A regional education authority equips secondary schools and evening clubs with a small walking humanoid robot kit. Pupils build it, program it and make it walk, wave and bow on a table or classroom floor. It will fall over often. It is used indoors, in the dry.

The authority buys by open tender and keeps the kits in service for years. School staff must be able to mend them, from a short list of spares. Bidders offer a middle-priced product: well above a toy, well below a research robot. Processes and suppliers are the bidder's choice.

The schools already own mini-B USB leads and chargers for 6 V packs. Charging must not require taking the battery out. One switch, reachable from outside, must stop all movement.

| Need | Target or limit |
|---|---|
| Volume | 1,000 kits a year |
| Powered axes | 17 |
| Height, standing straight | at most 380 mm |
| Mass with battery | at most 1.5 kg |
| Supply | 6 V nominal, rechargeable |
| Head turn | at least 75° each way |
| Arm raised sideways from hanging | at least 150° |
| Thigh raised forward | at least 80° |
| Knee folded back | at least 110° |
| Lift at one hand, without gripping | 100 g, arm level |
| Gait | walks on a hard level floor, lifting each foot |
| Running time, mixed moves | 15 min a charge |
| USB plug to be admitted | moulding up to 10.5 × 8.5 mm |
| Assembly by pupils | one screwdriver, no soldering |
| Falls | from standing onto a hard floor, no lasting damage |

---

**What the seventeen axes have to carry**

I split the axes as five in each leg, three in each arm and one in the head. A short spares list asks for one drive everywhere. I take a hobby servo of 38 × 19 mm with 0.9 N·m at stall, 545°/s and 180° of travel. A third of stall, 0.3 N·m, is what I allow for long holds. Seventeen at 43 g with horn and output make 0.73 kg, over half of the 1.2 kg I plan for. Little is left for structure.

**Drives as bones**

| Choice | Taken | Alternative, and why it loses |
|---|---|---|
| Limbs | two servos between two flat plates; in the shin, one in a bent holder | moulded shells: two halves each for thigh, shin and upper arm are six moulds for 1,000 kits, and they add mass over cases that are already stiff |
| Joint support | bracket held on both sides of the servo | one-sided horn: a 0.6 N·m side moment falls on the servo's short bearing; two cheeks 46.5 mm apart take it as 0.6 / 0.0465 = 13 N each |
| Hip and ankle | one cross-shaped bracket, axes 34 mm apart | two U brackets back to back: 16 more screws and 16 nuts over four joints, in the gap that the leads need |
| Head servo | inside the head | in the chest: the shoulder servos leave under 8 mm between them, and it is 19 mm wide |

Fourteen joints have a horn on one cheek and a 6 mm bronze bush in the other. The horn cheek ends in an open fork, so a bracket slides over the hub. The bush then goes in from outside on its screw. Three screws at 7 mm radius carry stall torque with 0.9 / (3 × 0.007) = 43 N each.

In thigh and upper arm the axes lie 60.5 mm apart. Each servo leans 12°, and the thigh bows forward, away from the folding shin. The knee axis lies 13 mm behind the middle of the shin's bracket, which puts the shin's bulk ahead of the fold.

Straight height is 15 (ankle) + 34 + 61.9 (shin) + 60.5 (thigh) + 34 + 90.5 (trunk) + 48.5 (head) = 344 mm.

**Torque, joint by joint**

I take 0.26 kg for a leg below its hip roll axis, an estimate.

| Joint | Load case | Needs, N·m |
|---|---|---|
| Shoulder pitch and roll | 100 g at 148 mm, plus the arm | 0.15 + 0.05 = 0.20 |
| Elbow | 100 g at 88 mm, plus the hand | 0.10 |
| Hip roll | one foot: (0.68 kg × 29 mm + 0.26 × 58) × 9.81 | 0.34 |
| Hip pitch | straight leg held level: 0.24 kg × 0.1 m × 9.81 | 0.24 |
| Knee | deep crouch on two legs: 0.45 kg × 0.06 m × 9.81 | 0.26 |
| Ankle pitch | about to tip over the toe: 1.2 × 9.81 × 0.052 | 0.61 |
| Ankle roll | about to tip over the outer edge of the flat: 1.2 × 9.81 × 0.0315 | 0.37 |

Head yaw turns a balanced load on a vertical axis and needs little. All stay under stall. Hip roll and both ankle axes exceed 0.3 N·m on one foot. That rules out long one-legged poses. For steps, the RMS torque over a gait cycle has to be worked out before release.

**Feet that miss each other**

The hip axes are 58 mm apart, so a sole may reach 29 mm inward at most. I use 23 mm, which leaves 12 mm between the soles with the legs parallel. The flat underside begins 3 mm inside that edge, so the body moves only 9 mm sideways before its weight is over one sole. Outward the sole reaches 34.5 mm, and it is 104 mm long. The ankle roll axis is 15 mm up: the servo clears the tips of the sole screws by 0.5 mm.

**A trunk packed round its battery**

Hip servos below and shoulder servos above leave a bay 36 mm high between the front and rear plates. Five 2/3 A cells in two rows, 34.5 × 52 × 30.5 mm, fit it. Hung behind the rear plate, the 115 g pack would pull the centre of mass back by 115 × 34 / 1200 = 3 mm and take the controller's place. The pack slides in on a drawer from the right.

The arm's first bracket hangs on its servo's output alone. A plastic ring behind it stops it when a fall tilts it by about a degree.

**Pieces and how they are made**

| Pieces | Material | Process, and what it asks |
|---|---|---|
| Brackets, soles, hands | aluminium 5052-H32, 1.5 mm | laser, brake, anodise; bend radius equals thickness, no tooling |
| Limb plates, holders, trunk plates, drawer | same, 1.2 mm | laser, bent where needed; bent channels get 0.1 mm play a side |
| Chest, back, two head shells | ABS, walls 1.4 to 1.5 mm | injection moulding; draft and rounded inside corners |
| Shoulder rings | acetal | injection moulding |
| Battery pads | foam, 3 mm | die cut |
| Controller | FR4, 1.6 mm | etched and populated |

Curved, visible shells justify four moulds. The limbs stay bare. Servos, bushes, battery, speaker, switch, LEDs, clips and screws are bought.

**Leads, current and the stop**

Each servo has a three-core ribbon. Leg leads climb the outside of the leg in clips and enter the open tail of the back cover. Arm leads loop behind the shoulder. At hip and ankle pitch and at shoulder roll the ribbon doubles back between case and cheek. Head leads hang in loops that allow 90° each way.

A stalled servo draws 0.9 × 9.5 / 6 / 0.65 = 2.2 A; all 17 at rated torque draw 12.4 A. That is too much for a small switch. The slide switch on the back therefore carries only the logic, 0.55 A, and turns off a power MOSFET that feeds every drive. It sits in a dish, so a backward roll does not move it. Every servo outlet has its own resettable fuse, so a pinched lead stops one joint.

**Building and mending**

1. Fit horns; build feet, shins, thighs and arms.
2. Screw the hip servos between rear and front plates, then add the shoulder units and the top plate with the head.
3. Fit the controller, plug in the leads, slide in the battery.
4. Hang legs and arms, clip the leads, close chest and back, push in the battery plug.

Rivet bushes, solder joints and glued parts are done before packing. Two screws above and two thumb screws below release the back cover. The battery plug pulls out of the left flank with both covers on.

**Check against the brief**

| Target | Verdict |
|---|---|
| 1,000 a year | met: tooling only for shells, rings and pads |
| 17 axes | met |
| Height 380 mm | met, 344 mm |
| Mass 1.5 kg | not shown: servos and battery make 0.85 kg of the planned 1.2 kg; the rest has to be added up, and the kit weighed |
| 6 V, charged in place | met, by a lead at the right waist; the authority must say whether its chargers fit the plug and suit NiMH |
| Head 75° | met, 90° |
| Arm 150° | met, 180° |
| Thigh 80° | met, 94°, where it meets the hip bracket |
| Knee 110° | met, 130° |
| 100 g at a hand | met on torque, 0.20 of 0.3 N·m; the side load on the shoulder servo's bearing is to be tested |
| Walking | to be tested; hip roll and ankles run above their long-hold torque |
| 15 min | to be tested: 1.6 Ah allows a mean of 6.4 A |
| USB plug | met for the moulding: window 12.5 × 9.5 mm for 10.5 × 8.5 mm; the socket isn't in the model yet |
| One stop | open: every drive is cut, but the robot then sags under its own weight; either the authority accepts that as stopped, or brakes are needed |
| One screwdriver | to be tested with pupils; 24 loose nuts must be held by finger, and all 2 mm and 3 mm screws, tapping ones too, ordered with one recess size |
| Falls | to be tested; shoulder pitch and head hang on the servo's own bearing |
| Middle price | not costed |
| Years of use, short spares list | open: one servo type serves all axes; its life and the list are still to be worked out |

Open weak spots: there are no brakes, so the robot sags when switched off. There is no waist or leg yaw, so it turns by sliding its soles. The leg leads are exposed, and need guards if falls damage them.

design.py (build123d, millimetres) builds the pieces and their assembly, and ends with product, the parts list, where each made piece names the folder of its shop programs. Its other words: bodies: what moves as one, the first standing still; joins: how the copies of a body hold; joints: a tree, each at 0 in the pose drawn; holds_by: the pair that keeps a setting, or hand, or load; flexible: thin and springy; cables: drawn only; order: each copy with the way it comes from, and how far; show: about six seconds of the product at work; yearly: how many are made in a year; spec: the ratings, loads, sizes and flows of such a product; drives: what moves each axis; tools: tool points with their payload; balances: it walks, flies, swims or balances. Part 1 of 3:

FILE: design.py
"""A 17-axis walking humanoid kit. X is forward, Y to its left, Z up."""
import math
from collections import defaultdict
from functools import cache

from build123d import *


# Servo. Its z is the output axis, its x runs to the motor end, and z = 0 is the middle of the case.
SERVO_L, SERVO_W, SERVO_H = 38, 19, 35.6
SERVO_NEAR = 9.5  # output axis to the near end
SERVO_FAR = SERVO_L - SERVO_NEAR
SERVO_TOP = SERVO_H / 2
SERVO_BEVEL, SERVO_EDGE = 3, 0.4
LABEL, LABEL_AT = (9, 11), 14.5  # the shallow seat of the label, in the top
COLLAR_D, COLLAR_H = 12, 1.7
PIVOT_D = 9
MOUNT_NEAR, MOUNT_FAR, MOUNT_Y = 8, 23, 7  # pilot holes in top and bottom
LEAD_Z = -14.5
SPLINE_D, SPLINE_ROOT, SPLINE_TEETH, SPLINE_TOP = 6, 5.5, 25, 23.3  # 25-tooth servo spline
HORN_D, HORN_DISC, HORN_PAD_D, HORN_PAD = 20, 1.6, 17.4, 2.7  # its screws take hold in the pad, over 2.5
HUB_D, HUB_TOP = 8.4, 25
HORN_CIRCLE = 7  # radius of the horn's holes

# Sheet: silver brackets and black frame plates, bent at a radius of one thickness
SILVER, BLACK = 1.5, 1.2
CLEAR, PILOT, SPARE = 2.2, 1.6, 1.6  # holes for and beside the 2 mm screws
SUNK = 3.2  # countersink for the 3 mm head of a JCIS 10-70 screw
TAPPED = 2  # only the cable clips are screwed into the bare sheet
RIVET_D, RIVET_HOLE, RIVET_FLARE = 4.8, 3.2, 4  # rivet bushes M2: body, shank, and the countersink that it is flared into
RIVET_BUSHES = {"Rivet nut": 1.4, "Standoff": 3.8}  # their heights above the sheet
YOKE_W, YOKE_OUT = 20, 24
YOKE_IN = YOKE_OUT - SILVER
PLATE_OUT = SERVO_TOP + BLACK
STANDOFF_OUT = PLATE_OUT + RIVET_BUSHES["Standoff"]
HUB_HOLE = 8.6
SLIP = 0.1  # play on each side between a bent channel and what goes into it
HOLDER_IN = SERVO_TOP + SLIP
HOLDER_OUT = HOLDER_IN + BLACK
FORK_TIP, EYE_R, EYE_HOLE = 3, 7, 6.1
BUSH_D, BUSH_BORE, BUSH_L, BUSH_SEAT = 6, 3, 6, 0.7  # ISO 2795 sintered bush, and the depth of its pilot in the servo's boss
BUSH_FOOT = PLATE_OUT - BUSH_SEAT
WEB_HOLES = [(i * HORN_CIRCLE / math.sqrt(2), j * HORN_CIRCLE / math.sqrt(2)) for i in (1, -1) for j in (1, -1)]
SPARE_HOLES = [(i * 13, j * 5.5) for i in (1, -1) for j in (1, -1)]
RING_HOLES = [(HORN_CIRCLE, 0), (0, HORN_CIRCLE), (-HORN_CIRCLE, 0), (0, -HORN_CIRCLE)]  # spare, between a web's screws
CLIP_UP = 4.8  # clip screw above a web

# Links
HIP_Y = 29
CROSS_REACH = 17  # from the middle of a cross bracket to each of its axes
LIMB, LIMB_BEND = 60.5, 12  # thigh and upper arm: between the axes, and each servo's lean from that line
LIMB_CLIP = 5
KNEE_REACH, KNEE_BACK, KNEE_LEAN, KNEE_CLIP = 27.5, 13, 28, (2, 18.5)
KNEE_NOTCH = (11, 8, 1)  # in the web's front edge: half its length at the edge and at its floor, and its depth
SHIN_END = 33  # ankle pitch axis to the knee yoke
ANKLE_Z = 15
SHOULDER_Z, SHOULDER_Y, SHOULDER_REACH = 74, 61.5, 17.5  # z above the hip roll axes, as all heights on the torso
ELBOW_REACH = 26

# The stance, in degrees
SPLAY, THIGH_LEAN, SHIN_LEAN, ARM_OUT, HAND_IN = 2, 8, 20, 28, 7

# Foot
SOLE_L, SOLE_IN, SOLE_OUT, SOLE_CORNER, RAIL_L = 104, 23, 34.5, 12, 91
RAIL_OUT, RAIL_IN = (5.5, 7, 15, 5.3), (11, 13.5, 22, 9)  # height at the ends, greatest height, half the notch, height in the notch
RAIL_PEAK, RAIL_SLOT, RAIL_PITCH = 30, 14.5, 24  # where a rail is highest, and the slots along its bend
FOOT_MID = SERVO_L / 2 - SERVO_NEAR
SOLE_HOLES = [(k * x, y) for k in (1, -1) for x in (13, 21) for y in (-11, -5.5, 0, 5.5, 11)]  # spare, in rows across

# Hand
HAND_W, HAND_L, HAND_OUT, HAND_TIP, HAND_TIP_W, HAND_CURL = 35, 47.5, 11, 17, 32, 45
HAND_SIDE = (13, 39)  # the side flanges begin and end this far down
HAND_REAR, THUMB = 12, 16.5
PIP, PIP_IN, SOLE_PIP = 1.2, 1.2, 2.2  # the small holes that mark the bends of hands and soles stand beside them, not on them

# Torso frame
FRAME_Y = SHOULDER_Y - SHOULDER_REACH - (YOKE_IN - SERVO_TOP)
FRAME_LOW, DECK_Z, DECK_LAP = -10, 90.5, 12
DECK_SCREWS = [(k * 24, 83) for k in (1, -1)]
TAB_X, TAB_END, TAB_Z, TAB_SCREWS, DOOR_Z = 12.9, 9.9, (46, 68), (55.5, 63), 49
SIDE_W, SIDE_TOP = 33, 86
TAB_SLOT = 3  # the screws of the tabs float in slots this long
RING_D = 30
RING_PLAY, RING_SIDE_PLAY = 0.25, 0.4  # to the yoke and round the horn; servo, plate and ring stray by 0.2 and 0.35 at the worst
RING_H, RING_BORE = YOKE_IN - PLATE_OUT - RING_PLAY, HORN_D + 2 * RING_SIDE_PLAY
PEG_D, PEG_L, PEG_AT = 2.1, 2, 12.6
BAY_LOW, DRAWER_W, DRAWER_LIP = 9.7, 29, 10
PULL_L, PULL_Z = 9, (28, 40)  # the drawer's pull tab
PAD, PAD_R, PAD_T, PAD_GRIP = (24, 14), 3, 3, 1  # two lie under the battery; the third, squeezed by a third, holds it against the drawer's lip
BATTERY = (34.5, 52, 30.5)  # five 2/3 A cells standing in two rows
BAY_END = BATTERY[1] + PAD_T - PAD_GRIP - FRAME_Y - BLACK
CHARGE_NOTCH = (11, 32, 40)  # inner end, bottom and top of the charging lead's way through the door
CHARGE_PLUG, CHARGE_AT = (7.5, 4.5, 10), (23, -48.5, 21)
SPEAKER_WAY = (17.5, 17.5)  # grommets in the front and rear plates
DECK_SLOT, DECK_SLOT_AT = (10, 3.2), (-4, 30)  # a servo plug passes it
DECK_HOLE_X = -12.5  # a spare hole behind each slot

# Controller
BOARD_W, BOARD_H, BOARD_T, BOARD_Z = 52, 48, 1.6, 47
BOARD_HOLES = [(i * 23.3, j * 21.3) for i in (1, -1) for j in (1, -1)]
PITCH, PIN, PIN_HOLE, HEADER_ROW, HEADER_BACK, PLUG_L = 2.54, 0.64, 1, 18, 1.5, 14  # 2.54 mm servo header and plug
HEADERS = {"Long servo header": (16, 0), "Servo header": (14, PITCH)}  # upper and lower: columns and middle; the lower leaves room for the power socket
USB_AT, SWITCH_AT = (0, -7.4), (0, 7.6)  # the axis of the USB plug, and the middle of the switch
POWER_AT = (-18.3, -9.5)  # between the pins of the power socket, which lies under the board with its mouth toward the left flank
XT_L, XT_W, XT_KEY, XT_WALL, XT_NOSE, XT_PITCH, XT_PIN = 15.5, 8, 2.4, 0.7, 7.5, 7.2, 3.5  # XT60 socket and plug
XT_MOUTH, XT_TAIL, POWER_HOLE = 16.35, 1.85, 2.7  # XT60PW-M: from its pins to its mouth and to its back, and their holes
XT_ANCHOR, ANCHOR_SLOT = (6, 6.75), (1.7, 0.6)  # its two solder tabs, from the pins toward the mouth and aside, and their slots
XT_BODY, XT_GRIP, XT_OUTLET = 8, 16, 12  # from the plug's shoulder to its hood, to the hood's end, and to the wires
XT_HOOD = 13  # the hood's height, over which the shoulder's clip swings
XT_PLAY = 0.5  # round socket and plug, where they pass the rear plate and the back cover
POWER_Z = BOARD_Z + POWER_AT[1]
POWER_PADS = [(POWER_AT[0], POWER_AT[1] + k * XT_PITCH / 2) for k in (1, -1)]  # minus and plus
GH_PITCH, GH_W, GH_H, GH_LATCH, GH_MATED = 1.25, 4.2, 4.2, 3.1, 7.3  # JST GH sockets and plugs
SMALL_SOCKETS = {"Eye": (4, (15.7, 8.5)), "Speaker": (2, (-11, -8.3))}  # poles and place

# Covers
WALL, RIM_X, BOSS_FLOOR, BOSS_BORE = 1.5, 20.5, 1.8, 4.4
BLEND, INNER_BLEND = 1, 0.5
COVE, ROOT = WALL / 2, 0.4  # hollow corners: between walls, and at the foot of small ribs and bosses and in the screw wells
BOSS_D, BOSS_PAD_D = 6.5, 6  # the upper bosses, and the low pads that they stand on
DECK_OUT = PLATE_OUT + SLIP + BLACK
COVER_SEATS = (DECK_OUT, STANDOFF_OUT)  # the upper bosses stand on the deck's lap, the lower on standoffs
CHEST_TOP, CHEST_NECK, CHEST_LOW, CHEST_W, CHEST_LOW_W, CHEST_SLOPE = 93, 90.7, 11.5, 40.5, 45.5, 20
WING_X, WING_R, PANEL_X, PANEL_R, SHIELD_X = 29.3, 205, 31.5, 350, 25
SHIELD = [(39, 100), (38.5, 75), (37, 52), (31.5, 28), (23.2, 11), (12.5, -3.5), (0, -8.5)]
PANEL = [(33, 100), (33, 75), (32, 52), (28, 34), (21, 22), (11, 15), (0, 13)]
CHEST_SCREWS = [(36, 82.5), (30.5, 15.5)]
VENTS, VENT_IN, VENT_W = [(30, 15.5), (26, 14.5), (22, 11.5)], 3, 1.9  # height and outer end of each slot
VENT_FLARE, VENT_MOUTH = 30, 0.9  # the slots open outward at this angle, from this deep
SPEAKER_D, SPEAKER_Z, SPEAKER_X = 28, 29, 28
BACK_X, BACK_STEP, BACK_W, BACK_LOW, BACK_TOP, BACK_DIP, BACK_LIP = -40, -28, 39.5, 18, 92.5, 2.2, 4.5
HUMP_FOOT = [(37, 97), (30, 42), (22, 8), (15, -5)]  # half outlines, y and z
HUMP_TOP = [(31, 97), (20, 40), (14.5, 12), (12, 3.5)]
BACK_SCREW, THUMB_SCREW = (32.5, 81.5), (32.5, 26)
BACK_SCREWS = [BACK_SCREW, THUMB_SCREW]
THUMB_D, THUMB_H, THUMB_L, THUMB_BOSS = 9, 2, 8, 4.4  # DIN 653 M2 x 8, and the boss that it stands on
SCOOP_FOOT, SCOOP_TOP, SCOOP_RISE = 6, 16, 5  # finger room in the hump beside each thumb screw: its radius on the ledge and on the roof, and how far it climbs
ARM_NOTCH = (63, 75, 35)  # bottom, top and inner edge of the way for the arm leads
DISH, DISH_DEEP, DISH_SLOPE = (22, 16), 3, 35  # the switch's lever stands in a dish, so that a backward roll doesn't move it
USB_WINDOW = (12.5, 9.5)  # the body of a mini-B plug passes it

# Head; heights from the deck
HEAD_WALL, SEAM_X, CROWN_Z, CROWN_R, BROW_R, PEAK_R = 1.4, 15, 48.5, 61, 38, 140
HEAD_LOW, HEAD_HIGH, HEAD_TAPER = 2, 49, 7.6
FACE_HIGH = [(SEAM_X, 21.7), (22.6, 21), (31.1, 17.2), (33.4, 0)]  # half plans, x and y
FACE_LOW = [(SEAM_X, 21.7 - HEAD_TAPER), (27.8, 12.7), (29.5, 11.5), (31.2, 0)]
SKULL_HIGH = [(SEAM_X, 21.7), (-5, 18.7), (-27, 10.5)]
SKULL_SIDE = [(SEAM_X, 5.6), (-2.8, 7.2), (-7.5, 15), (-0.6, 19.3), (-4.2, 25.8), (-21.2, 33.3), (-28, 49)]
CHIN_Z, CHIN_W, JAW_Z = 3.2, 10.3, 6
EYE_Y, EYE_Z, EYE_SEAT, EYE_D, LED_D, LED_HOLE = 13.2, 24.5, 25.5, 7, 3, 3.1
HEAD_SCREW = (13.6, 34.2)
HEAD_RIB, HEAD_BOSS_D, HEAD_BOSS_X = 0.9, 3.8, 22.5  # the rear shell's posts meet the face's short bosses at this x
HEAD_COVE, HEAD_WELL_D, HEAD_WELL_LEAN = HEAD_WALL / 2, 6.5, 30  # the rear shell's inside corners, the outside of its screw wells at the seam, and the lean of their flanks
HEAD_SERVO = YOKE_IN - SERVO_TOP

# Main switch
SLIDE_L, SLIDE_W, SLIDE_H, SLIDE_TRAVEL = 12.7, 6.9, 8, 4
SLIDE_LEVER = (4, 3, 7)  # along the travel, across, and standing out
SLIDE_PINS, SLIDE_HOLE = [(k * 4.7, 0) for k in (-1, 0, 1)], 1.6

# Grommet of the speaker's wires; their plug passes it
RUBBER_GROMMET_HOLE = 10  # hole in the panel
RUBBER_GROMMET_T = 1.5  # panel thickness
RUBBER_GROMMET_BORE = 7  # bore, for the cable
RUBBER_GROMMET_OD = 14  # flange diameter
RUBBER_GROMMET_F = 2  # flange thickness, each side
RUBBER_GROMMET_H = 5.5  # height over all
RUBBER_GROMMET_SKIN = 0  # skin that closes the bore at the outer face, 0 if open

# Cable clip, with the distance from its screw to its loop
CLIP_L, CLIP_W, CLIP_BORE, CLIP_T = 8.5, 5, 5.6, 0.6

X, Y, Z = Vector(1, 0, 0), Vector(0, 1, 0), Vector(0, 0, 1)
ON = (Align.CENTER, Align.CENTER, Align.MIN)
UNDER = (Align.CENTER, Align.CENTER, Align.MAX)


def sin(angle):
    return math.sin(math.radians(angle))


def cos(angle):
    return math.cos(math.radians(angle))


def tan(angle):
    return math.tan(math.radians(angle))


def turned(point, angle, about=(0, 0)):
    """A point given from `about`, turned round it; a corner radius is kept."""
    u, v = point[:2]
    return (about[0] + u * cos(angle) - v * sin(angle), about[1] + u * sin(angle) + v * cos(angle), *point[2:])


def both_sides(half):
    """An outline from its half at +u."""
    return [*half, *[(-u, *rest) for u, *rest in reversed(half) if u]]


def either_side(points):
    return [(k * y, z) for y, z in points for k in (1, -1)]


def inset(points, by):
    """A polygon with every side moved inward."""
    ring = [Vector(*p[:2]) for p in points]
    hand = math.copysign(1, sum(a.cross(b).Z for a, b in zip(ring, ring[1:] + ring[:1])))
    normals = [Z.cross(b - a).normalized() * hand for a, b in zip(ring, ring[1:] + ring[:1])]
    moved = [p + (m + n) * (by / (1 + m.dot(n))) for p, m, n in zip(ring, normals[-1:] + normals, normals)]
    return [(q.X, q.Y, *p[2:]) for p, q in zip(points, moved)]


def outline(points, plane=Plane.XY, holes=()):
    """A sketch through corners (u, v) or (u, v, radius), less holes (diameter, places)."""
    with BuildSketch(plane) as sketch:
        Polygon(*[p[:2] for p in points], align=None)
        for u, v, *radius in points:
            if radius:
                fillet(sketch.vertices().sort_by_distance((u, v, 0))[0], radius[0])
        for d, places in holes:
            with Locations(*places):
                Circle(d / 2, mode=Mode.SUBTRACT)
    return sketch.sketch


def fold(at, out, up, length, t, angle=90):
    """The bend that starts at `at` on the outer face of a sheet running along `out`, and turns it toward `up`."""
    at = Vector(at)
    with BuildPart() as bend:
        with BuildSketch(Plane(at + up * (t / 2), x_dir=up, z_dir=out)):
            Rectangle(t, length)
        revolve(axis=Axis(at + up * (2 * t), out.cross(up)), revolution_arc=angle)
    return bend.part


def drafted(points, x0, x1, angle=1.0):
    """A prism along X on a (y, z) outline at x0, which narrows toward x1."""
    with BuildPart() as prism:
        loft([outline(points, Plane.YZ.offset(x0)), outline(inset(points, abs(x1 - x0) * tan(angle)), Plane.YZ.offset(x1))], ruled=True)
    return prism.part


def peg(y, z, x0, x1, d0, d1):
    """A cone along X."""
    return Solid.make_cone(d0 / 2, d1 / 2, abs(x1 - x0), Plane((x0, y, z), z_dir=X * (x1 - x0)))


def well(y, z, x0, x1, d0, d1):
    """The room for a screw's head: a cone along X whose floor, at x0, has a round corner."""
    cone = peg(y, z, x0, x1, d0, d1)
    return cone.fillet(ROOT, cone.edges().filter_by(GeomType.CIRCLE).sort_by(SortBy.RADIUS)[:1])


def sharp_edges(builder, hollow=False):
    """The sharp ridges of a solid, or its sharp hollows. The ridges of the room in a shell are the shell's inside corners."""
    sides = defaultdict(list)
    for face in builder.faces():
        for edge in face.edges():
            sides[edge].append((face.normal_at(edge @ 0.5), edge % 0.5))
    turn = lambda first, second: first[0].cross(second[0]).dot(first[1]) * (-1 if hollow else 1)
    return ShapeList(edge for edge, pair in sides.items() if len(pair) == 2 and turn(*pair) > sin(15))


def countersinks(face, places):
    """For screws whose heads lie flush in the plane `face`."""
    return [Solid.make_cone(SUNK / 2, CLEAR / 2, (SUNK - CLEAR) / 2, Plane(face.from_local_coords(p), z_dir=-face.z_dir)) for p in places]


def across(points, half=60):
    """An (x, z) outline drawn right across."""
    with BuildPart() as prism:
        extrude(outline(points, Plane.XZ), amount=half, both=True)
    return prism.part


# ---------------------------------------------------------------- Silver brackets

def fork_cheek(plane, axis, left, right, lean=0):
    """The cheek that is screwed to a horn: it ends in a fork round the hub. left and right run up from the bend."""
    half = [(YOKE_W / 2, FORK_TIP, 2.5), (HUB_HOLE / 2, FORK_TIP, 1.5), (HUB_HOLE / 2, 0)]
    at = lambda points: [turned(p, lean, axis) for p in points]
    screws = at([(HORN_CIRCLE, 0), (-HORN_CIRCLE, 0), (0, -HORN_CIRCLE)])
    pips = at([turned((0, -HORN_CIRCLE), a) for a in (45, -45)])
    with BuildPart() as cheek:
        extrude(outline([*right, *at(both_sides(half)), *left[::-1]], plane, [(HUB_HOLE, [axis]), (CLEAR, screws), (SPARE, pips)]), amount=SILVER)
        add(countersinks(plane.offset(SILVER), screws), mode=Mode.SUBTRACT)
    return cheek.part


def eye_cheek(plane, axis, left, right, clip):
    """The cheek that turns on an idler bush, with the tapped hole of a cable clip."""
    centre, touches = Vector(*axis), []
    for corner, hand in ((right[-1], 1), (left[-1], -1)):
        ray = Vector(*corner[:2]) - centre
        touches.append(ray.normalized().rotate(Axis.Z, hand * math.degrees(math.acos(EYE_R / ray.length))))
    apex = centre + (touches[0] + touches[1]) * (EYE_R / (1 + touches[0].dot(touches[1])))
    return outline([*right, (apex.X, apex.Y, EYE_R), *left[::-1]], plane, [(EYE_HOLE, [axis]), (TAPPED, [clip])])


def yoke(reach):
    """A U bracket: web on z = 0, horn cheek at +X, axis at z = reach."""
    root, half = 2 * SILVER, YOKE_OUT - 2 * SILVER
    left, right = [(-YOKE_W / 2, root)], [(YOKE_W / 2, root)]
    with BuildPart() as bracket:
        with BuildSketch():
            Rectangle(2 * half, YOKE_W)
            Circle(HUB_HOLE / 2, mode=Mode.SUBTRACT)
            with Locations(*WEB_HOLES):
                Circle(CLEAR / 2, mode=Mode.SUBTRACT)
            with Locations(*SPARE_HOLES, *RING_HOLES):
                Circle(SPARE / 2, mode=Mode.SUBTRACT)
        extrude(amount=SILVER)
        add(countersinks(Plane.XY.offset(SILVER), WEB_HOLES), mode=Mode.SUBTRACT)
        add([fold(X * (k * half), X * k, Z, YOKE_W, SILVER) for k in (1, -1)])
        add(fork_cheek(Plane.YZ.offset(YOKE_IN), (0, reach), left, right))
        extrude(eye_cheek(Plane.YZ.offset(-YOKE_OUT), (0, reach), left, right, (0, CLIP_UP)), amount=SILVER)
    return bracket.part


@cache
def make_shoulder_yoke():
    return yoke(SHOULDER_REACH)


@cache
def make_elbow_yoke():
    return yoke(ELBOW_REACH)


@cache
def make_right_knee_yoke():
    """Its cheeks lean back, toward +Y, so that the knee folds up tightly."""
    root, half, edge, axis = 2 * SILVER, YOKE_OUT - 2 * SILVER, YOKE_W / 2, (KNEE_BACK, KNEE_REACH)
    front, (mouth, floor, deep) = [(-edge, root), (-edge, 7.5, 3), (-6.5, 10.5, 4)], KNEE_NOTCH
    with BuildPart() as bracket:
        with BuildSketch():
            Rectangle(2 * half, YOKE_W)
            add(outline(both_sides([(mouth, -edge), (floor, deep - edge)])), mode=Mode.SUBTRACT)
            Circle(HUB_HOLE / 2, mode=Mode.SUBTRACT)
            with Locations(*WEB_HOLES):
                Circle(CLEAR / 2, mode=Mode.SUBTRACT)
            with Locations(*SPARE_HOLES, *RING_HOLES):
                Circle(SPARE / 2, mode=Mode.SUBTRACT)
        extrude(amount=SILVER)
        add(countersinks(Plane.XY.offset(SILVER), WEB_HOLES), mode=Mode.SUBTRACT)
        add([fold(X * (k * half), X * k, Z, YOKE_W, SILVER) for k in (1, -1)])
        add(fork_cheek(Plane.YZ.offset(YOKE_IN), axis, front, [(edge, root), (edge, 5, 1), (14, 7.5, 3)], -KNEE_LEAN))
        extrude(eye_cheek(Plane.YZ.offset(-YOKE_OUT), axis, [*front, (-4.5, 16, 5)], [(edge, root), (edge, 4.6, 1), (14, 5.6, 2), (17.5, 13, 8)], KNEE_CLIP), amount=SILVER)
    return bracket.part


@cache
def make_left_knee_yoke():
    with BuildPart() as bracket:
        add(make_right_knee_yoke().mirror(Plane.XZ))
    return bracket.part


@cache
def make_cross_bracket_a():
    """Right hip and left ankle. The roll cheeks rise with the horn at +X, the pitch cheeks hang with the horn at +Y."""
    root, half, edge, reach = 2 * SILVER, YOKE_OUT - 2 * SILVER, YOKE_W / 2, CROSS_REACH + SILVER / 2
    left, right = [(-edge, root)], [(edge, root)]
    arms = [turned(p, a) for a in (0, 90, 180, 270) for p in ((half, -edge), (half, edge), (edge, edge, 3))]
    with BuildPart() as bracket:
        web = outline(arms, Plane.XY.offset(-SILVER / 2), [(HUB_HOLE, [(0, 0)]), (SPARE, SPARE_HOLES + [p[::-1] for p in SPARE_HOLES] + WEB_HOLES + RING_HOLES)])
        extrude(web, amount=SILVER)
        for out, up in ((X, Z), (Y, -Z)):
            face = up * (-SILVER / 2)
            add([fold(face + out * (k * half), out * k, up, YOKE_W, SILVER) for k in (1, -1)])
            cheeks = Plane(face, x_dir=up.cross(out), z_dir=out)
            add(fork_cheek(cheeks.offset(YOKE_IN), (0, reach), left, right))
            extrude(eye_cheek(cheeks.offset(-YOKE_OUT), (0, reach), left, right, (0, CLIP_UP)), amount=SILVER)
    return bracket.part


@cache
def make_cross_bracket_b():
    with BuildPart() as bracket:
        add(make_cross_bracket_a().mirror(Plane.XZ))
    return bracket.part


@cache
def make_left_sole():
    """The ankle roll axis lies above y = 0. Both long edges are turned up, over slotted bends."""
    root, end = 2 * SILVER, RAIL_L / 2
    outer, inner = SOLE_OUT - root, root - SOLE_IN
    slots = [k * RAIL_PITCH for k in (-1, 0, 1)]
    stops = [-end, *[x + k * RAIL_SLOT / 2 for x in slots for k in (-1, 1)], end]
    plan = both_sides([(end, inner), (SOLE_L / 2, inner + SOLE_CORNER, 4), (SOLE_L / 2, outer - SOLE_CORNER, 4), (end, outer)])
    with BuildPart() as sole:
        holes = [(HUB_HOLE, [(0, FOOT_MID)]), (CLEAR, [(x, FOOT_MID + y) for x, y in WEB_HOLES]), (SPARE, [(x, FOOT_MID + y) for x, y in SOLE_HOLES + RING_HOLES]),
                 (PIP, either_side([(end - SOLE_PIP, outer - SOLE_PIP), (end - SOLE_PIP, inner + SOLE_PIP)]))]
        extrude(outline(plan, holes=holes), amount=SILVER)
        add(countersinks(Plane((0, FOOT_MID, 0), x_dir=X, z_dir=-Z), WEB_HOLES), mode=Mode.SUBTRACT)
        for y, k, (low, high, notch, dip) in ((outer, 1, RAIL_OUT), (inner, -1, RAIL_IN)):
            add([fold(((a + b) / 2, y, 0), Y * k, Z, b - a, SILVER) for a, b in zip(stops[::2], stops[1::2])])
            rail = both_sides([(end, root), (end, low, 1), (RAIL_PEAK, high, 10), (notch + high - dip, high, 1), (notch, dip, 1)])
            extrude(outline(rail, Plane.XZ.offset(-y - k * SILVER)), amount=SILVER, dir=Y * k)
    return sole.part


@cache
def make_right_sole():
    with BuildPart() as sole:
        add(make_left_sole().mirror(Plane.XZ))
    return sole.part


@cache
def make_left_hand():
    """It hangs under z = 0, with its back at +Y and the thumb at +X."""
    root, half = 2 * SILVER, HAND_W / 2
    first, last = HAND_SIDE
    back = Plane.XZ.offset(-HAND_OUT)
    knuckle = Vector(0, HAND_OUT - root, -HAND_L) + Vector(0, cos(HAND_CURL), -sin(HAND_CURL)) * root
    fingers = Plane(knuckle, x_dir=X, z_dir=(0, -cos(HAND_CURL), sin(HAND_CURL)))
    y = HAND_OUT - root
    thumb = [(y, -first), (y - 4.5, -first, 3), (y - THUMB, -last - 4.5, 5), (y - 6.5, -last - 8.5, 5), (y - 1.5, -last, 1), (y, -last)]
    pips = either_side([(half - PIP_IN, -first - 2), (half - PIP_IN, 2 - last), (HAND_TIP_W / 2 - 2, PIP_IN - HAND_L)])
    heel = [(y, -first), (y - HAND_REAR, -first - 1, 2), (y - HAND_REAR, -last + 1, 2), (y, -last)]
    with BuildPart() as hand:
        wrist = both_sides([(half, y), (half, -YOKE_W / 2, 4)])
        extrude(outline(wrist, holes=[(HUB_HOLE, [(0, 0)]), (CLEAR, WEB_HOLES)]), amount=-SILVER)
        add(fold((0, y, 0), Y, -Z, HAND_W, SILVER))
        extrude(outline(both_sides([(half, -root), (half, -last - 1), (HAND_TIP_W / 2, -HAND_L)]), back, [(PIP, pips)]), amount=SILVER)
        add([fold((k * half, HAND_OUT, -(first + last) / 2), X * k, -Y, last - first, SILVER) for k in (1, -1)])
        extrude(outline(thumb, Plane.YZ.offset(half + SILVER)), amount=SILVER)
        extrude(outline(heel, Plane.YZ.offset(-half - root)), amount=SILVER)
        add(fold((0, HAND_OUT, -HAND_L), -Z, -Y, HAND_TIP_W, SILVER, HAND_CURL))
        extrude(outline(both_sides([(HAND_TIP_W / 2, 0), (HAND_TIP_W / 2, -HAND_TIP, 2)]), fingers), amount=SILVER)
    return hand.part


@cache
def make_right_hand():
    with BuildPart() as hand:
        add(make_left_hand().mirror(Plane.XZ))
    return hand.part


# ---------------------------------------------------------------- Black plates

FAR_MOUNTS = [(MOUNT_FAR, k * MOUNT_Y) for k in (1, -1)]
NEAR_MOUNTS = [(MOUNT_NEAR, k * MOUNT_Y) for k in (1, -1)]
LOW_MOUNTS = [(x, -MOUNT_Y) for x in (MOUNT_NEAR, MOUNT_FAR)]
SHORT_END, LONG_END = MOUNT_FAR - 3, MOUNT_NEAR - 3  # where plates end on a servo's top and on its bottom


def limb_plate(end, mounts, clips):
    """Joins two servos end to end. The axes lie at x = +-LIMB / 2, and the limb bows toward +Y."""
    on_servo = lambda u, v, *r: turned((u, v, *r), LIMB_BEND, (-LIMB / 2, 0))
    rise = lambda v: LIMB / 2 * tan(LIMB_BEND) + v / cos(LIMB_BEND)
    edge = YOKE_W / 2
    left = [on_servo(end, -edge, 2.5), on_servo(end, edge, 2.5)]
    plan = [*left, (0, rise(edge), 20), *[(-u, v, r) for u, v, r in left[::-1]], (0, rise(-edge), 5)]
    screws = [(k * u, v) for u, v in (on_servo(*p) for p in mounts) for k in (1, -1)]
    with BuildPart() as plate:
        extrude(outline(plan, holes=[(CLEAR, screws)] + [(TAPPED, [(0, rise(v))]) for v in clips]), amount=BLACK)
    return plate.part


@cache
def make_short_limb_plate():
    return limb_plate(SHORT_END, FAR_MOUNTS, [])


@cache
def make_long_limb_plate():
    return limb_plate(LONG_END, FAR_MOUNTS + NEAR_MOUNTS, [LIMB_CLIP])


@cache
def make_shin_holder():
    """A U over the motor end of the ankle pitch servo; the short cheek, at +X, lies on the servo's top."""
    root, half, edge = 2 * BLACK, HOLDER_OUT - 2 * BLACK, YOKE_W / 2
    with BuildPart() as holder:
        extrude(outline(both_sides([(half, -edge), (half, edge)]), holes=[(HUB_HOLE, [(0, 0)]), (CLEAR, WEB_HOLES)]), amount=BLACK)
        add([fold(X * (k * half), X * k, Z, YOKE_W, BLACK) for k in (1, -1)])
        for x, end, mounts in ((HOLDER_IN, SHORT_END, FAR_MOUNTS), (-HOLDER_OUT, LONG_END, FAR_MOUNTS + NEAR_MOUNTS)):
            cheek = both_sides([(edge, root), (edge, SHIN_END - end, 2.5)])
            extrude(outline(cheek, Plane.YZ.offset(x), [(CLEAR, [(v, SHIN_END - u) for u, v in mounts])]), amount=BLACK)
    return holder.part


@cache
def make_foot_holder():
    """A tray under the ankle roll servo, whose motor end lies at +Y."""
    root, half, axis = 2 * BLACK, HOLDER_OUT - 2 * BLACK, ANKLE_Z - SILVER
    low, high = axis - MOUNT_Y, axis - MOUNT_Y + 3
    lip = [(-SERVO_NEAR, root), (SERVO_FAR, root), (SERVO_FAR, low, 1), (MOUNT_FAR + 3, high, 2), (MOUNT_FAR - 3, high, 2), (MOUNT_FAR - 5, low + 1, 1),
           (MOUNT_NEAR + 5, low + 1, 1), (MOUNT_NEAR + 3, high, 2), (MOUNT_NEAR - 2.5, high, 1.5), (MOUNT_NEAR - 4, low, 1), (-SERVO_NEAR, low, 1.5)]
    with BuildPart() as holder:
        holes = [(HUB_HOLE, [(0, FOOT_MID)]), (CLEAR, [(x, FOOT_MID + y) for x, y in WEB_HOLES])]
        extrude(outline(both_sides([(half, -SERVO_NEAR), (half, SERVO_FAR)]), holes=holes), amount=BLACK)
        add([fold((k * half, FOOT_MID, 0), X * k, Z, SERVO_L, BLACK) for k in (1, -1)])
        for x in (HOLDER_IN, -HOLDER_OUT):
            extrude(outline(lip, Plane.YZ.offset(x), [(CLEAR, [(u, axis + v) for u, v in LOW_MOUNTS])]), amount=BLACK)
    return holder.part


def rivet_seats(k):
    """The rivet bushes of the front (k = 1) or rear plate: their kind, the way that they face, and where they stand."""
    upper, lower = CHEST_SCREWS if k > 0 else BACK_SCREWS
    board = [] if k > 0 else [(u, BOARD_Z + v) for u, v in BOARD_HOLES]
    return [("Rivet nut", X * -k, [Vector(k * SERVO_TOP, y, z) for y, z in DECK_SCREWS + either_side([upper])]),
            *[("Rivet nut", Y * -side, [Vector(k * TAB_X, side * (FRAME_Y - BLACK), z) for z in heights]) for side, heights in ((1, TAB_SCREWS), (-1, (DOOR_Z, *TAB_SCREWS)))],
            ("Standoff", X * k, [Vector(k * PLATE_OUT, y, z) for y, z in either_side([lower]) + board])]


def torso_plate(k, holes, windows, notch=()):
    """Front (k = 1) or rear plate, with a tab on each side for the shoulder plates. A notch takes the place of the relief under the left tab"""
    root, (low, high) = 2 * BLACK, TAB_Z
    edge, neck = FRAME_Y, FRAME_Y - root
    relief = lambda z, way: [(edge, z + way * 2, 0.8), (neck - 1.5, z + way * 2, 0.9), (neck - 1.5, z, 0.9)]
    flank = lambda under_tab: [(edge, FRAME_LOW, 7), *under_tab, (neck, low), (neck, high), *relief(high, 1)[::-1], (edge, DECK_Z - root - 0.1, 1)]
    plan = flank(notch or relief(low, -1)) + [(-y, *rest) for y, *rest in reversed(flank(relief(low, -1)))]
    tab = [(k * (PLATE_OUT - root), low), (k * TAB_END, low, 1.5), (k * TAB_END, high, 1.5), (k * (PLATE_OUT - root), high)]
    face = Plane.YZ.offset(SERVO_TOP if k > 0 else -PLATE_OUT)
    with BuildPart() as plate:
        extrude(outline(plan, face, [*holes, (RUBBER_GROMMET_HOLE, [SPEAKER_WAY])]), amount=BLACK)
        for y, z, w, h, r in windows:
            with BuildSketch(face):
                with Locations((y, z)):
                    RectangleRounded(w, h, r)
            extrude(amount=BLACK, mode=Mode.SUBTRACT)
        for side in (1, -1):
            add(fold((k * PLATE_OUT, side * neck, (low + high) / 2), Y * side, X * -k, high - low, BLACK))
            extrude(outline(tab, Plane.XZ.offset(-side * edge)), amount=BLACK, dir=Y * -side)
        with Locations(*[Plane(seat - way * BLACK, z_dir=-way) for _, way, seats in rivet_seats(k) for seat in seats]):
            CounterSinkHole(RIVET_HOLE / 2, RIVET_FLARE / 2, BLACK, counter_sink_angle=90)
    return plate.part


def hip_mounts(mounts):
    return either_side([(HIP_Y - u, v) for u, v in mounts])


@cache
def make_front_plate():
    holes = [(COLLAR_D + 0.2, either_side([(HIP_Y, 0)])), (CLEAR, hip_mounts(FAR_MOUNTS))]
    return torso_plate(1, holes, [(0, 62, 50, 24, 3)])


@cache
def make_rear_plate():
    holes = [(PIVOT_D + 0.2, either_side([(HIP_Y, 0)])), (CLEAR, hip_mounts(FAR_MOUNTS + NEAR_MOUNTS))]
    end, sill = -POWER_AT[0] - XT_TAIL - XT_PLAY, POWER_Z - XT_L / 2 - XT_PLAY
    return torso_plate(-1, holes, [(0, 64, 24, 16, 3)], [(FRAME_Y, sill, 1), (end, sill, 3), (end, TAB_Z[0], 3)])  # the power socket lies in the notch


@cache
def make_deck():
    """The top plate, which laps over the front and rear plates and carries the head's horn."""
    root, out = 2 * BLACK, DECK_OUT
    lap = both_sides([(FRAME_Y, DECK_Z - root), (FRAME_Y, DECK_Z - DECK_LAP, 2)])
    with BuildPart() as deck:
        with BuildSketch(Plane.XY.offset(DECK_Z)):
            Rectangle(2 * (out - root), 2 * FRAME_Y)
            Circle(HUB_HOLE / 2, mode=Mode.SUBTRACT)
            with Locations(*WEB_HOLES):
                Circle(CLEAR / 2, mode=Mode.SUBTRACT)
            with Locations(*[(DECK_SLOT_AT[0], k * DECK_SLOT_AT[1]) for k in (1, -1)]):
                SlotOverall(*DECK_SLOT, mode=Mode.SUBTRACT)
            with Locations(*[(DECK_HOLE_X, k * DECK_SLOT_AT[1]) for k in (1, -1)]):
                Circle(CLEAR / 2, mode=Mode.SUBTRACT)
        extrude(amount=-BLACK)
        add(countersinks(Plane((0, 0, DECK_Z - BLACK), x_dir=X, z_dir=-Z), WEB_HOLES), mode=Mode.SUBTRACT)
        for k, x, cover in ((1, out - BLACK, CHEST_SCREWS), (-1, -out, BACK_SCREWS)):
            add(fold((k * (out - root), 0, DECK_Z), X * k, -Z, 2 * FRAME_Y, BLACK))
            extrude(outline(lap, Plane.YZ.offset(x), [(CLEAR, DECK_SCREWS + either_side(cover[:1]))]), amount=BLACK)
    return deck.part


def side_screws(heights):
    return either_side([(TAB_X, z) for z in heights])


def tab_slots(plane, heights):
    with BuildSketch(plane) as slots:
        with Locations(*side_screws(heights)):
            SlotOverall(TAB_SLOT, CLEAR)
    return slots.sketch


@cache
def make_shoulder_plate():
    """Carries a shoulder pitch servo and its ring; its y is the torso's height"""
    mounts = [(v, SHOULDER_Z - u) for u, v in FAR_MOUNTS + NEAR_MOUNTS]
    holes = [(COLLAR_D + 0.2, [(0, SHOULDER_Z)]), (CLEAR, mounts + either_side([(PEG_AT, SHOULDER_Z)]))]
    with BuildPart() as plate:
        extrude(outline(both_sides([(SIDE_W / 2, TAB_Z[0], 2), (SIDE_W / 2, SIDE_TOP, 8)]), holes=holes), amount=BLACK)
        extrude(tab_slots(Plane.XY, (DOOR_Z, *TAB_SCREWS)), amount=BLACK, mode=Mode.SUBTRACT)
        add(countersinks(Plane.XY.offset(BLACK), mounts), mode=Mode.SUBTRACT)
    return plate.part


@cache
def make_battery_drawer():
    """Slides in from the right, over the hip servos. Its door hangs by two ears, with a pull tab behind and a notch for the charging lead in front"""
    root, near, far, edge = 2 * BLACK, -FRAME_Y - 2 * BLACK, BAY_END + BLACK, SIDE_W / 2
    (low, high), (deep, sill, lintel), neck = PULL_Z, CHARGE_NOTCH, root - edge
    ears = both_sides([(edge, DOOR_Z + 3.2, 2), (TAB_X - 3.3, DOOR_Z + 3.2, 2), (TAB_X - 3.3, TAB_Z[0], 2)])
    notch = [(edge, sill, 1), (deep, sill, 3), (deep, lintel, 3), (edge, lintel, 1)]
    relief = lambda z, way: [(-edge, z + way * 2, 0.8), (neck + 1.5, z + way * 2, 0.9), (neck + 1.5, z, 0.9), (neck, z)]
    door = [(edge, BAY_LOW + root), *notch, *ears, *relief(high, 1), *relief(low, -1)[::-1], (-edge, BAY_LOW + root)]
    tab = [(near - BLACK, low), (near - BLACK, high), (near - PULL_L, high, 3), (near - PULL_L, low, 3)]
    face = Plane.XZ.offset(-near)
    with BuildPart() as drawer:
        extrude(outline(both_sides([(DRAWER_W / 2, near + root), (DRAWER_W / 2, far - root)]), Plane.XY.offset(BAY_LOW)), amount=BLACK)
        add([fold((0, near + root, BAY_LOW), -Y, Z, DRAWER_W, BLACK), fold((0, far - root, BAY_LOW), Y, Z, DRAWER_W, BLACK)])
        extrude(outline(door, face), amount=-BLACK)
        extrude(tab_slots(face, [DOOR_Z]), amount=-BLACK, mode=Mode.SUBTRACT)
        add(fold((neck, near + BLACK, (low + high) / 2), -X, -Y, high - low, BLACK))
        extrude(outline(tab, Plane.YZ.offset(-edge), [(3, [(near - PULL_L + 3.5, (low + high) / 2)])]), amount=BLACK, dir=X)
        extrude(outline(both_sides([(DRAWER_W / 2, BAY_LOW + root), (DRAWER_W / 2, BAY_LOW + DRAWER_LIP, 3)]), Plane.XZ.offset(-far)), amount=BLACK)
    return drawer.part


@cache
def make_battery_pad():
    with BuildPart() as pad:
        with BuildSketch():
            RectangleRounded(*PAD, PAD_R)
        extrude(amount=PAD_T)
    return pad.part


# ---------------------------------------------------------------- Mouldings

@cache
def make_shoulder_ring():
    """Backs a shoulder yoke. The arm turns on the servo's own bearing, clear of the ring, which stops the yoke when a fall tilts it by a degree. Two pegs locate it on the plate."""
    with BuildPart() as ring:
        Cone(RING_D / 2, RING_D / 2 - 0.1, RING_H, align=ON)
        Cone(RING_BORE / 2 + 0.05, RING_BORE / 2, RING_H, align=ON, mode=Mode.SUBTRACT)
        chamfer(ring.edges().group_by(Axis.Z)[-1], 0.3)
        with Locations(*either_side([(PEG_AT, 0)])):
            Cone(PEG_D / 2 - 0.1, PEG_D / 2, PEG_L, align=UNDER)
    return ring.part


def shield_section(half, x, by):
    """The chest's shield outline at x, drawn in by `by`."""
    points = inset(both_sides(half), by)
    points[0], points[-1] = (half[0][0] - by, half[0][1]), (by - half[0][0], half[0][1])
    with BuildSketch(Plane.YZ.offset(x)) as section:
        with BuildLine():
            Spline(*points)
            Line(points[-1], points[0])
        make_face()
    return section.sketch


def barrel(crown, radius):
    """An upright cylinder whose front touches x = crown."""
    return Solid.make_cylinder(radius, 200, Plane((crown - radius, 0, -50), x_dir=-X, z_dir=Z))


def shield_block(wall):
    """The raised middle of the chest, drawn in by a wall."""
    with BuildPart() as shield:
        loft([shield_section(SHIELD, RIM_X - bool(wall), wall - 0.2), shield_section(SHIELD, SHIELD_X - 0.6 * wall, wall), shield_section(PANEL, PANEL_X + 0.2 - wall, 0.3 * wall)], ruled=True)
        add(barrel(PANEL_X - wall, PANEL_R), mode=Mode.INTERSECT)
    return shield.part


def wing_block(wall):
    """Both wings of the chest, drawn in by a wall."""
    with BuildPart() as wings:
        add(drafted(inset(both_sides([(CHEST_LOW_W, CHEST_LOW, 3 - wall), (CHEST_W - 0.3, CHEST_TOP + 5)]), wall), RIM_X - bool(wall), PANEL_X, 5))
        add(barrel(WING_X - wall, WING_R), mode=Mode.INTERSECT)
    return wings.part


def neck_dip(wall):
    """All that lies above the chest's top, which dips for the neck and falls toward the front."""
    lift = 2 * tan(CHEST_SLOPE) - wall / cos(CHEST_SLOPE)
    edge = CHEST_NECK + (CHEST_TOP - CHEST_NECK) * (50 / CHEST_W) ** 2 + lift
    with BuildPart() as dip:
        with BuildSketch(Plane.YZ.offset(RIM_X - 2)):
            with BuildLine():
                ThreePointArc((-50, edge), (0, CHEST_NECK + lift), (50, edge))
                Polyline((50, edge), (50, 120), (-50, 120), (-50, edge))
            make_face()
        extrude(amount=20, dir=(cos(CHEST_SLOPE), 0, -sin(CHEST_SLOPE)))
    return dip.part


@cache
def chest_body(wall=0.0):
    """The chest's outside, or the same drawn in by a wall: two wings, a raised shield, and a top that dips for the neck."""
    with BuildPart() as chest:
        add(wing_block(wall))
        fillet(chest.faces().sort_by(Axis.X)[-1].edges(), INNER_BLEND if wall else BLEND)
        add(shield_block(wall))
        add(neck_dip(wall), mode=Mode.SUBTRACT)
        if not wall:
            fillet(sharp_edges(chest, hollow=True).sort_by(SortBy.LENGTH)[-2:], COVE)  # the foot of the shield, along each wing
    return chest.part


def cover_bosses(screws, k, wall):
    """Sunk screw bosses of the chest (k = 1) or the back; wall 0 gives their wells."""
    return [(peg if wall else well)(side * y, z, k * (seat + BOSS_FLOOR * (1 - wall / WALL)), k * (seat + 25), BOSS_BORE + 1.7 * wall, BOSS_BORE + 1.7 * wall + 1.4)
            for (y, z), seat in zip(screws, COVER_SEATS) for side in (1, -1)]


def tied_bosses(screw, x0, x1, d, angle, lean=0):
    """A pair of bosses, d across at x0 and drafted by angle. Their flanks close in by lean and run into the side walls, which leaves no slit there"""
    y, z = screw
    touch, end = turned((0, d / 2), -lean), turned((0.75 * d, d / 2), -lean)
    with BuildPart() as boss:
        with BuildSketch(Plane((x0, y, z), x_dir=Y, z_dir=X * (x1 - x0))):
            with BuildLine():
                ThreePointArc(touch, (-d / 2, 0), (touch[0], -touch[1]))
                Polyline(touch, end, (end[0], -end[1]), (touch[0], -touch[1]))
            make_face()
        extrude(amount=abs(x1 - x0))
        draft(boss.faces().sort_by(Axis.X)[1:-1], Plane((x0, y, z), z_dir=X * (x0 - x1)), angle)
    return [boss.part, boss.part.mirror(Plane.XZ)]


def boss_pads(screw, k):
    """The upper bosses stand on these, on the deck's lap"""
    return [peg(y, z, k * DECK_OUT, k * (RIM_X + 0.5), BOSS_PAD_D, BOSS_PAD_D + 0.1) for y, z in either_side([screw])]


def screw_holes(screws, k):
    return [Solid.make_cylinder(CLEAR / 2, 11, Plane((k * SERVO_TOP, y, z), z_dir=X * k)) for y, z in either_side(screws)]


def vent_mouths():
    """The flared mouths of the speaker's slots, each sunk into the bowed panel."""
    with BuildPart() as mouths:
        for z, end in VENTS:
            y = (VENT_IN + end) / 2
            for k in (1, -1):
                with BuildSketch(Plane((PANEL_X - y ** 2 / (2 * PANEL_R) - VENT_MOUTH, k * y, z), x_dir=Y, z_dir=X)):
                    SlotOverall(end - VENT_IN - 0.2, VENT_W - 0.2)
                extrude(amount=1.5 * VENT_MOUTH, taper=-VENT_FLARE)
    return mouths.solids()


def speaker_seat():
    """The speaker sits in two stepped arcs"""
    seat = SPEAKER_D / 2
    with BuildPart() as arcs:
        with BuildSketch(Plane.XY.offset(SPEAKER_Z)):
            Polygon((SPEAKER_X - 2.5, seat + 0.2), (SPEAKER_X, seat + 0.1), (SPEAKER_X, seat - 0.6), (PANEL_X, seat - 0.7), (PANEL_X, seat + 1.2), (SPEAKER_X - 2.5, seat + 1.1), align=None)
        revolve(axis=Axis((0, 0, SPEAKER_Z), X))
        add(drafted(both_sides([(8.5, 0), (8.5, CHEST_NECK)]), PANEL_X + 1, RIM_X), mode=Mode.INTERSECT)
    return arcs.solids()

def chest_room():
    """The room inside the chest, round its bosses and the speaker's seat, with its corners rounded"""
    with BuildPart() as room:
        for block, ribs, foot in ((wing_block, cover_bosses(CHEST_SCREWS, 1, WALL)[2:], RIM_X), (shield_block, speaker_seat(), SPEAKER_X + 1)):
            with BuildPart() as bay:
                add(block(WALL))
                add([neck_dip(WALL), *tied_bosses(CHEST_SCREWS[0], PLATE_OUT, PANEL_X, BOSS_D, 1.5)], mode=Mode.SUBTRACT)
                fillet(sharp_edges(bay).filter_by_position(Axis.X, RIM_X, PANEL_X), COVE)
                add(ribs, mode=Mode.SUBTRACT)
                fillet(sharp_edges(bay).filter_by_position(Axis.X, foot, PANEL_X), ROOT)
    return room.part


@cache
def make_chest_cover():
    with BuildPart() as cover:
        add(chest_body())
        add(chest_room(), mode=Mode.SUBTRACT)
        add(boss_pads(CHEST_SCREWS[0], 1))
        add(cover_bosses(CHEST_SCREWS, 1, 0) + screw_holes(CHEST_SCREWS, 1), mode=Mode.SUBTRACT)
        with BuildSketch(Plane.YZ.offset(SPEAKER_X)):
            for z, end in VENTS:
                with Locations(*either_side([((VENT_IN + end) / 2, z)])):
                    SlotOverall(end - VENT_IN, VENT_W)
        extrude(amount=5, mode=Mode.SUBTRACT)
        add(vent_mouths(), mode=Mode.SUBTRACT)
    return cover.part


def scoops(wall):
    """The finger room beside each thumb screw, a cone that climbs toward the roof; with a wall, the bulge behind it."""
    y, z = THUMB_SCREW
    with BuildPart() as cones:
        for k in (1, -1):
            for x in (BACK_STEP + 3, BACK_X - 1):
                share = (x - BACK_STEP) / (BACK_X - BACK_STEP)
                with BuildSketch(Plane((x, k * y, z + SCOOP_RISE * share), x_dir=Y * k, z_dir=X)):
                    Circle(SCOOP_FOOT + (SCOOP_TOP - SCOOP_FOOT) * share + 1.3 * wall)
            loft(ruled=True)
    return cones.solids()


def ledge_block(wall):
    """The low box of the back, drawn in by a wall."""
    return drafted(inset(both_sides([(BACK_W, BACK_LOW, 4 - wall), (BACK_W, HUMP_FOOT[0][1] + 3)]), wall), bool(wall) - RIM_X, BACK_STEP + wall, 6)


def hump_outline(x, wall):
    """The hump's outline at x, drawn in by a wall."""
    share = (BACK_STEP + 1 - x) / (BACK_STEP + 1 - BACK_X)
    return inset(both_sides([(a + (c - a) * share, b + (d - b) * share) for (a, b), (c, d) in zip(HUMP_FOOT, HUMP_TOP)]), 1.25 * wall)


def hump_block(foot_x, wall):
    with BuildPart() as hump:
        loft([outline(hump_outline(x, wall), Plane.YZ.offset(x)) for x in (foot_x, BACK_X + wall)], ruled=True)
    return hump.part


@cache
def back_body(wall=0.0):
    """The back's outside, or the same drawn in by a wall: a low box under a faceted and scooped hump, open at the top."""
    foot_x = BACK_STEP + 1
    with BuildPart() as box:
        add(ledge_block(wall))
        fillet(box.faces().sort_by(Axis.X)[0].edges(), INNER_BLEND if wall else BLEND)
    with BuildPart() as back:
        add(hump_block(foot_x, wall))
        fillet(back.faces().sort_by(Axis.X)[0].edges(), INNER_BLEND if wall else BLEND)
        if not wall:  # the hump runs into the ledge with a round corner
            add(drafted(both_sides([(HUMP_FOOT[1][0], BACK_LOW + 2), (BACK_W - 2, BACK_TOP + 2)]), foot_x, BACK_STEP, 0))
            fillet(sharp_edges(back, hollow=True).group_by(Axis.X)[0], COVE)
        add(scoops(wall), mode=Mode.SUBTRACT)
        if wall:
            add(drafted(inset(hump_outline(foot_x, wall), -(-foot_x - RIM_X + 1) * tan(2)), 1 - RIM_X, foot_x, 2))
        add(box.part)
    return back.part


def back_notches():
    """Ways for the arm leads through the ledge on both sides, and for the battery's plug in the left rim."""
    (low, high, inner), outer, half = ARM_NOTCH, BACK_W + 5, XT_L / 2 + XT_PLAY + 0.3
    notch = lambda k, y, z0, z1, end: drafted([(k * y, z0), (k * outer, z0), (k * outer, z1), (k * y, z1)], 1 - RIM_X, end, 4)
    return [*[notch(k, inner, low, high, BACK_STEP - 0.5) for k in (1, -1)], notch(1, BACK_W - 3, POWER_Z - half, POWER_Z + half, -STANDOFF_OUT - XT_PLAY)]


def thumb_bosses():
    """Tubes from the ledge down to the lower standoffs."""
    return [peg(y, z, -STANDOFF_OUT, BACK_STEP + WALL / 2, THUMB_BOSS, THUMB_BOSS + 0.2) for y, z in either_side([THUMB_SCREW])]


def over_board(at, size, radius):
    """A rounded rectangle in (y, z), round a place on the controller."""
    return [(i * size[0] / 2 - at[0], j * size[1] / 2 + BOARD_Z + at[1], radius) for i, j in ((1, 1), (-1, 1), (-1, -1), (1, -1))]


def switch_dish(wall=0.0):
    """The hollow round the main switch, or with a wall the bulge behind it."""
    grown = wall / cos(DISH_SLOPE) + tan(DISH_SLOPE)
    with BuildPart() as dish:
        add(drafted(inset(over_board(SWITCH_AT, DISH, 3), -grown), BACK_X - 1, BACK_X + DISH_DEEP + wall, DISH_SLOPE))
        fillet(dish.faces().sort_by(Axis.X)[-1].edges(), COVE + wall / 2)
    return dish.part


def back_windows():
    """For the switch's lever and for the USB plug, which points straight back, clear of both arms."""
    slot = (SLIDE_LEVER[0] + SLIDE_TRAVEL + 1, SLIDE_LEVER[1] + 1)
    return [drafted(over_board(at, size, 0.8), BACK_X - 1, BACK_X + deep + WALL + 0.5) for at, size, deep in ((SWITCH_AT, slot, DISH_DEEP), (USB_AT, USB_WINDOW, 0))]


def back_edge(drop):
    """All that lies above the back's top edge, which dips between two ears."""
    top = BACK_TOP - drop
    return both_sides([(21, top - BACK_DIP), (23 + 0.4 * drop, top), (45, top), (45, 105)])


def back_openings():
    """The top is open in front of the lip, where the side walls fall toward the deck, and so is the tail, for the leg leads."""
    lip = BACK_X + BACK_LIP
    return [across([(1 - RIM_X, DECK_Z - 1.8), (lip, BACK_TOP - 0.3), (lip, 105), (1 - RIM_X, 105)]),
            drafted(inset(both_sides([(25.3, BACK_LOW + 4), *HUMP_FOOT[2:]]), -0.7), 1 - RIM_X, BACK_STEP + 1, 3)]


def back_room():
    """The room inside the back, round its bosses, its lip and the bulges of dish and scoops, with its corners rounded"""
    bosses, foot_x = [peg(y, z, -PLATE_OUT, BACK_X, BOSS_D - 0.1, BOSS_D + 1) for y, z in either_side([BACK_SCREW])], BACK_STEP + WALL + 1
    with BuildPart() as hump:
        add(hump_block(foot_x, WALL))
        add([drafted(back_edge(WALL), BACK_X, BACK_X + BACK_LIP), switch_dish(WALL), *bosses], mode=Mode.SUBTRACT)
        fillet(sharp_edges(hump).filter_by_position(Axis.X, BACK_X, foot_x - 0.1), COVE)
        add(scoops(WALL), mode=Mode.SUBTRACT)
        fillet(sharp_edges(hump).filter_by_position(Axis.X, BACK_X, foot_x - 0.1), COVE)
    with BuildPart() as room:
        add(ledge_block(WALL))
        fillet(sharp_edges(room).filter_by_position(Axis.X, BACK_X, -RIM_X), COVE)
        add(bosses + thumb_bosses(), mode=Mode.SUBTRACT)
        fillet(sharp_edges(room).filter_by_position(Axis.X, BACK_X, -RIM_X), ROOT)
        add(hump.part)
    return room.part


@cache
def make_back_cover():
    lip = BACK_X + BACK_LIP
    with BuildPart() as cover:
        add(back_body())
        add(back_room(), mode=Mode.SUBTRACT)
        add(boss_pads(BACK_SCREW, -1))
        add(drafted(back_edge(0), BACK_X - 1, lip + 0.5), mode=Mode.SUBTRACT)
        add([*back_openings(), switch_dish()], mode=Mode.SUBTRACT)
        add(back_windows(), mode=Mode.SUBTRACT)
        add(back_notches() + cover_bosses([BACK_SCREW], -1, 0) + screw_holes(BACK_SCREWS, -1), mode=Mode.SUBTRACT)
    return cover.part


def crown(end, radius, wall):
    """The domed top of one head shell, which falls from the seam toward x = end."""
    way = math.copysign(1, end - SEAM_X)
    drop = lambda x: ((abs(x - SEAM_X) + 1) ** 2 - 1) / (2 * radius) if (x - SEAM_X) * way > 0 else 0
    ridge = [(x, CROWN_Z - wall - drop(x)) for x in (SEAM_X, (SEAM_X + end) / 2, end)]
    centre = CROWN_Z - CROWN_R
    with BuildPart() as dome:
        with BuildSketch(Plane.XZ):
            with BuildLine():
                ThreePointArc(*ridge)
                Polyline(ridge[-1], (end, centre), (SEAM_X, centre), ridge[0])
            make_face()
        revolve(axis=Axis((0, 0, centre), X))
    return dome.part


def jaw(wall):
    """The face's section from the front: a flat chin and bevelled jaws."""
    return inset(both_sides([(CHIN_W, CHIN_Z), (14.7, JAW_Z), (40, JAW_Z + 16), (40, 70)]), wall)


@cache
def face_body(wall=0.0):
    """The face's outside, or with a wall the room inside it: a bowed front, a facet at each corner, and cheeks."""
    with BuildPart() as face:
        for z, plan in ((HEAD_LOW, FACE_LOW), (HEAD_HIGH, FACE_HIGH)):
            seam, cheek, corner, nose = [(x - back * wall, y - side * wall) for (x, y), back, side in zip(plan, (0, 0.4, 0.85, 1), (1, 1, 0.7, 0))]
            with BuildSketch(Plane.XY.offset(z)):
                with BuildLine():
                    Polyline(corner, cheek, seam, *[(x, -y) for x, y in (seam, cheek, corner)])
                    ThreePointArc(corner, nose, (corner[0], -corner[1]))
                make_face()
        loft(ruled=True)
        add(crown(36, BROW_R, wall), mode=Mode.INTERSECT)
        add(drafted(jaw(wall), SEAM_X - 1, 36, 0.6), mode=Mode.INTERSECT)
        fillet(face.edges().filter_by(lambda edge: edge.center().X > SEAM_X + 0.1), INNER_BLEND if wall else BLEND)
    return face.part


def chin_cut(wall=0.0):
    """The chin comes to a point; with a wall, the step behind it."""
    return drafted(both_sides([(20, -5), (20, CHIN_Z + 4.2 + wall), (0, CHIN_Z - 0.2 + wall)]), 36, SERVO_FAR - wall, 0.6)


def eye_recesses():
    return [peg(k * EYE_Y, EYE_Z, EYE_SEAT + 2.5, EYE_SEAT + 7.5, LED_D + 1.5, EYE_D + 2) for k in (1, -1)]


def rib(y0, y1, z0, z1, tip):
    """A rib of the face, from its wall back to x = tip."""
    return drafted([(y0, z0), (y1, z0), (y1, z1), (y0, z1)], 33, tip, 0.5)


@cache
def make_face_shell():
    """Its ribs and those of the rear shell shut the head servo in. Bosses are thin tubes, cored down to the wall, so that the face shows no sink."""
    near, top, half, (y, z) = SERVO_W / 2, HEAD_SERVO + SERVO_H, HEAD_RIB / 2 + 0.15, HEAD_SCREW
    wedge = across([(SERVO_FAR - SERVO_BEVEL - 1.3, HEAD_SERVO - 1.5), (36, HEAD_SERVO - 1.5), (36, HEAD_SERVO + 10.3)])
    with BuildPart() as inside:
        for k in (1, -1):
            add([peg(k * y, z, HEAD_BOSS_X, 33, HEAD_BOSS_D, HEAD_BOSS_D + 0.2), rib(k * y, k * 25, z - half, z + half, HEAD_BOSS_X + 0.5)])
            add(peg(k * EYE_Y, EYE_Z, EYE_SEAT, 33, LED_HOLE + 2 * HEAD_RIB, LED_HOLE + 2 * HEAD_RIB + 0.2))
            add(peg(k * EYE_Y, EYE_Z, EYE_SEAT + 1.5, EYE_SEAT + 7.5, LED_D + 2.4, EYE_D + 3.8))
            add(rib(k * (near - 0.05), k * 25, 9.7 - half, 9.7 + half, SEAM_X + 2))
            add(rib(k * (5 - half), k * (5 + half), top - 0.1, 55, SEAM_X + 2))
            add(rib(k * (5 - half), k * (5 + half), 0, 20, SEAM_X + 2) & wedge)
        add([rib(-half, half, 12, top - 3, SERVO_FAR + 0.05), chin_cut(1.2)])
        add(face_body(HEAD_WALL / 2), mode=Mode.INTERSECT)
        with Locations((FOOT_MID, 0, EYE_Z)):
            Box(SERVO_L + 0.1, SERVO_W + 0.2, 12, mode=Mode.SUBTRACT)
    with BuildPart() as shell:
        add(face_body())
        add(face_body(HEAD_WALL), mode=Mode.SUBTRACT)
        add(inside.part)
        add([chin_cut(), *eye_recesses()], mode=Mode.SUBTRACT)
        with Locations(Plane.YZ.offset(EYE_SEAT)):
            with Locations(*either_side([(EYE_Y, EYE_Z)])):
                Cylinder(LED_HOLE / 2, 5, align=ON, mode=Mode.SUBTRACT)
        with Locations(Plane.YZ.offset(HEAD_BOSS_X)):
            with Locations(*either_side([HEAD_SCREW])):
                Cylinder(PILOT / 2, 7, align=ON, mode=Mode.SUBTRACT)
    return shell.part


def skull_block(wall):
    """The rear shell's cheeks and crown, drawn in by a wall."""
    with BuildPart() as skull:
        for z, less in ((HEAD_LOW, HEAD_TAPER + wall), (HEAD_HIGH, wall)):
            left = [(x, y - less) for x, y in SKULL_HIGH]
            right = [(x, -y) for x, y in left]
            with BuildSketch(Plane.XY.offset(z)):
                with BuildLine():
                    ThreePointArc(*left)
                    ThreePointArc(*right)
                    Line(left[0], right[0])
                    Line(left[-1], right[-1])
                make_face()
        loft(ruled=True)
        add(crown(-30, PEAK_R, wall), mode=Mode.INTERSECT)
    return skull.part


def skull_side(wall):
    """The rear shell from the side, with the wall of its peak drawn in. It ends with the nape, the peak and the top of the seam."""
    *open_edge, nape, peak = SKULL_SIDE
    shift, rise = 1.1 * wall, (open_edge[-1][1] - nape[1]) / (open_edge[-1][0] - nape[0])
    return [*open_edge, (nape[0] + 1.2 * shift, nape[1] + 1.2 * shift * rise), (peak[0] + shift, peak[1]), (SEAM_X, peak[1])]


@cache
def skull_body(wall=0.0):
    """The rear shell's outside, or the same drawn in by a wall: open below and behind, under the peak."""
    nape_z = SKULL_SIDE[-2][1]
    with BuildPart() as skull:
        add(skull_block(wall))
        add(across(skull_side(wall)), mode=Mode.INTERSECT)
        fillet(skull.edges().filter_by(lambda edge: edge.center().X < SEAM_X - 1 and edge.center().Z > nape_z + 1), INNER_BLEND if wall else BLEND)
    return skull.part
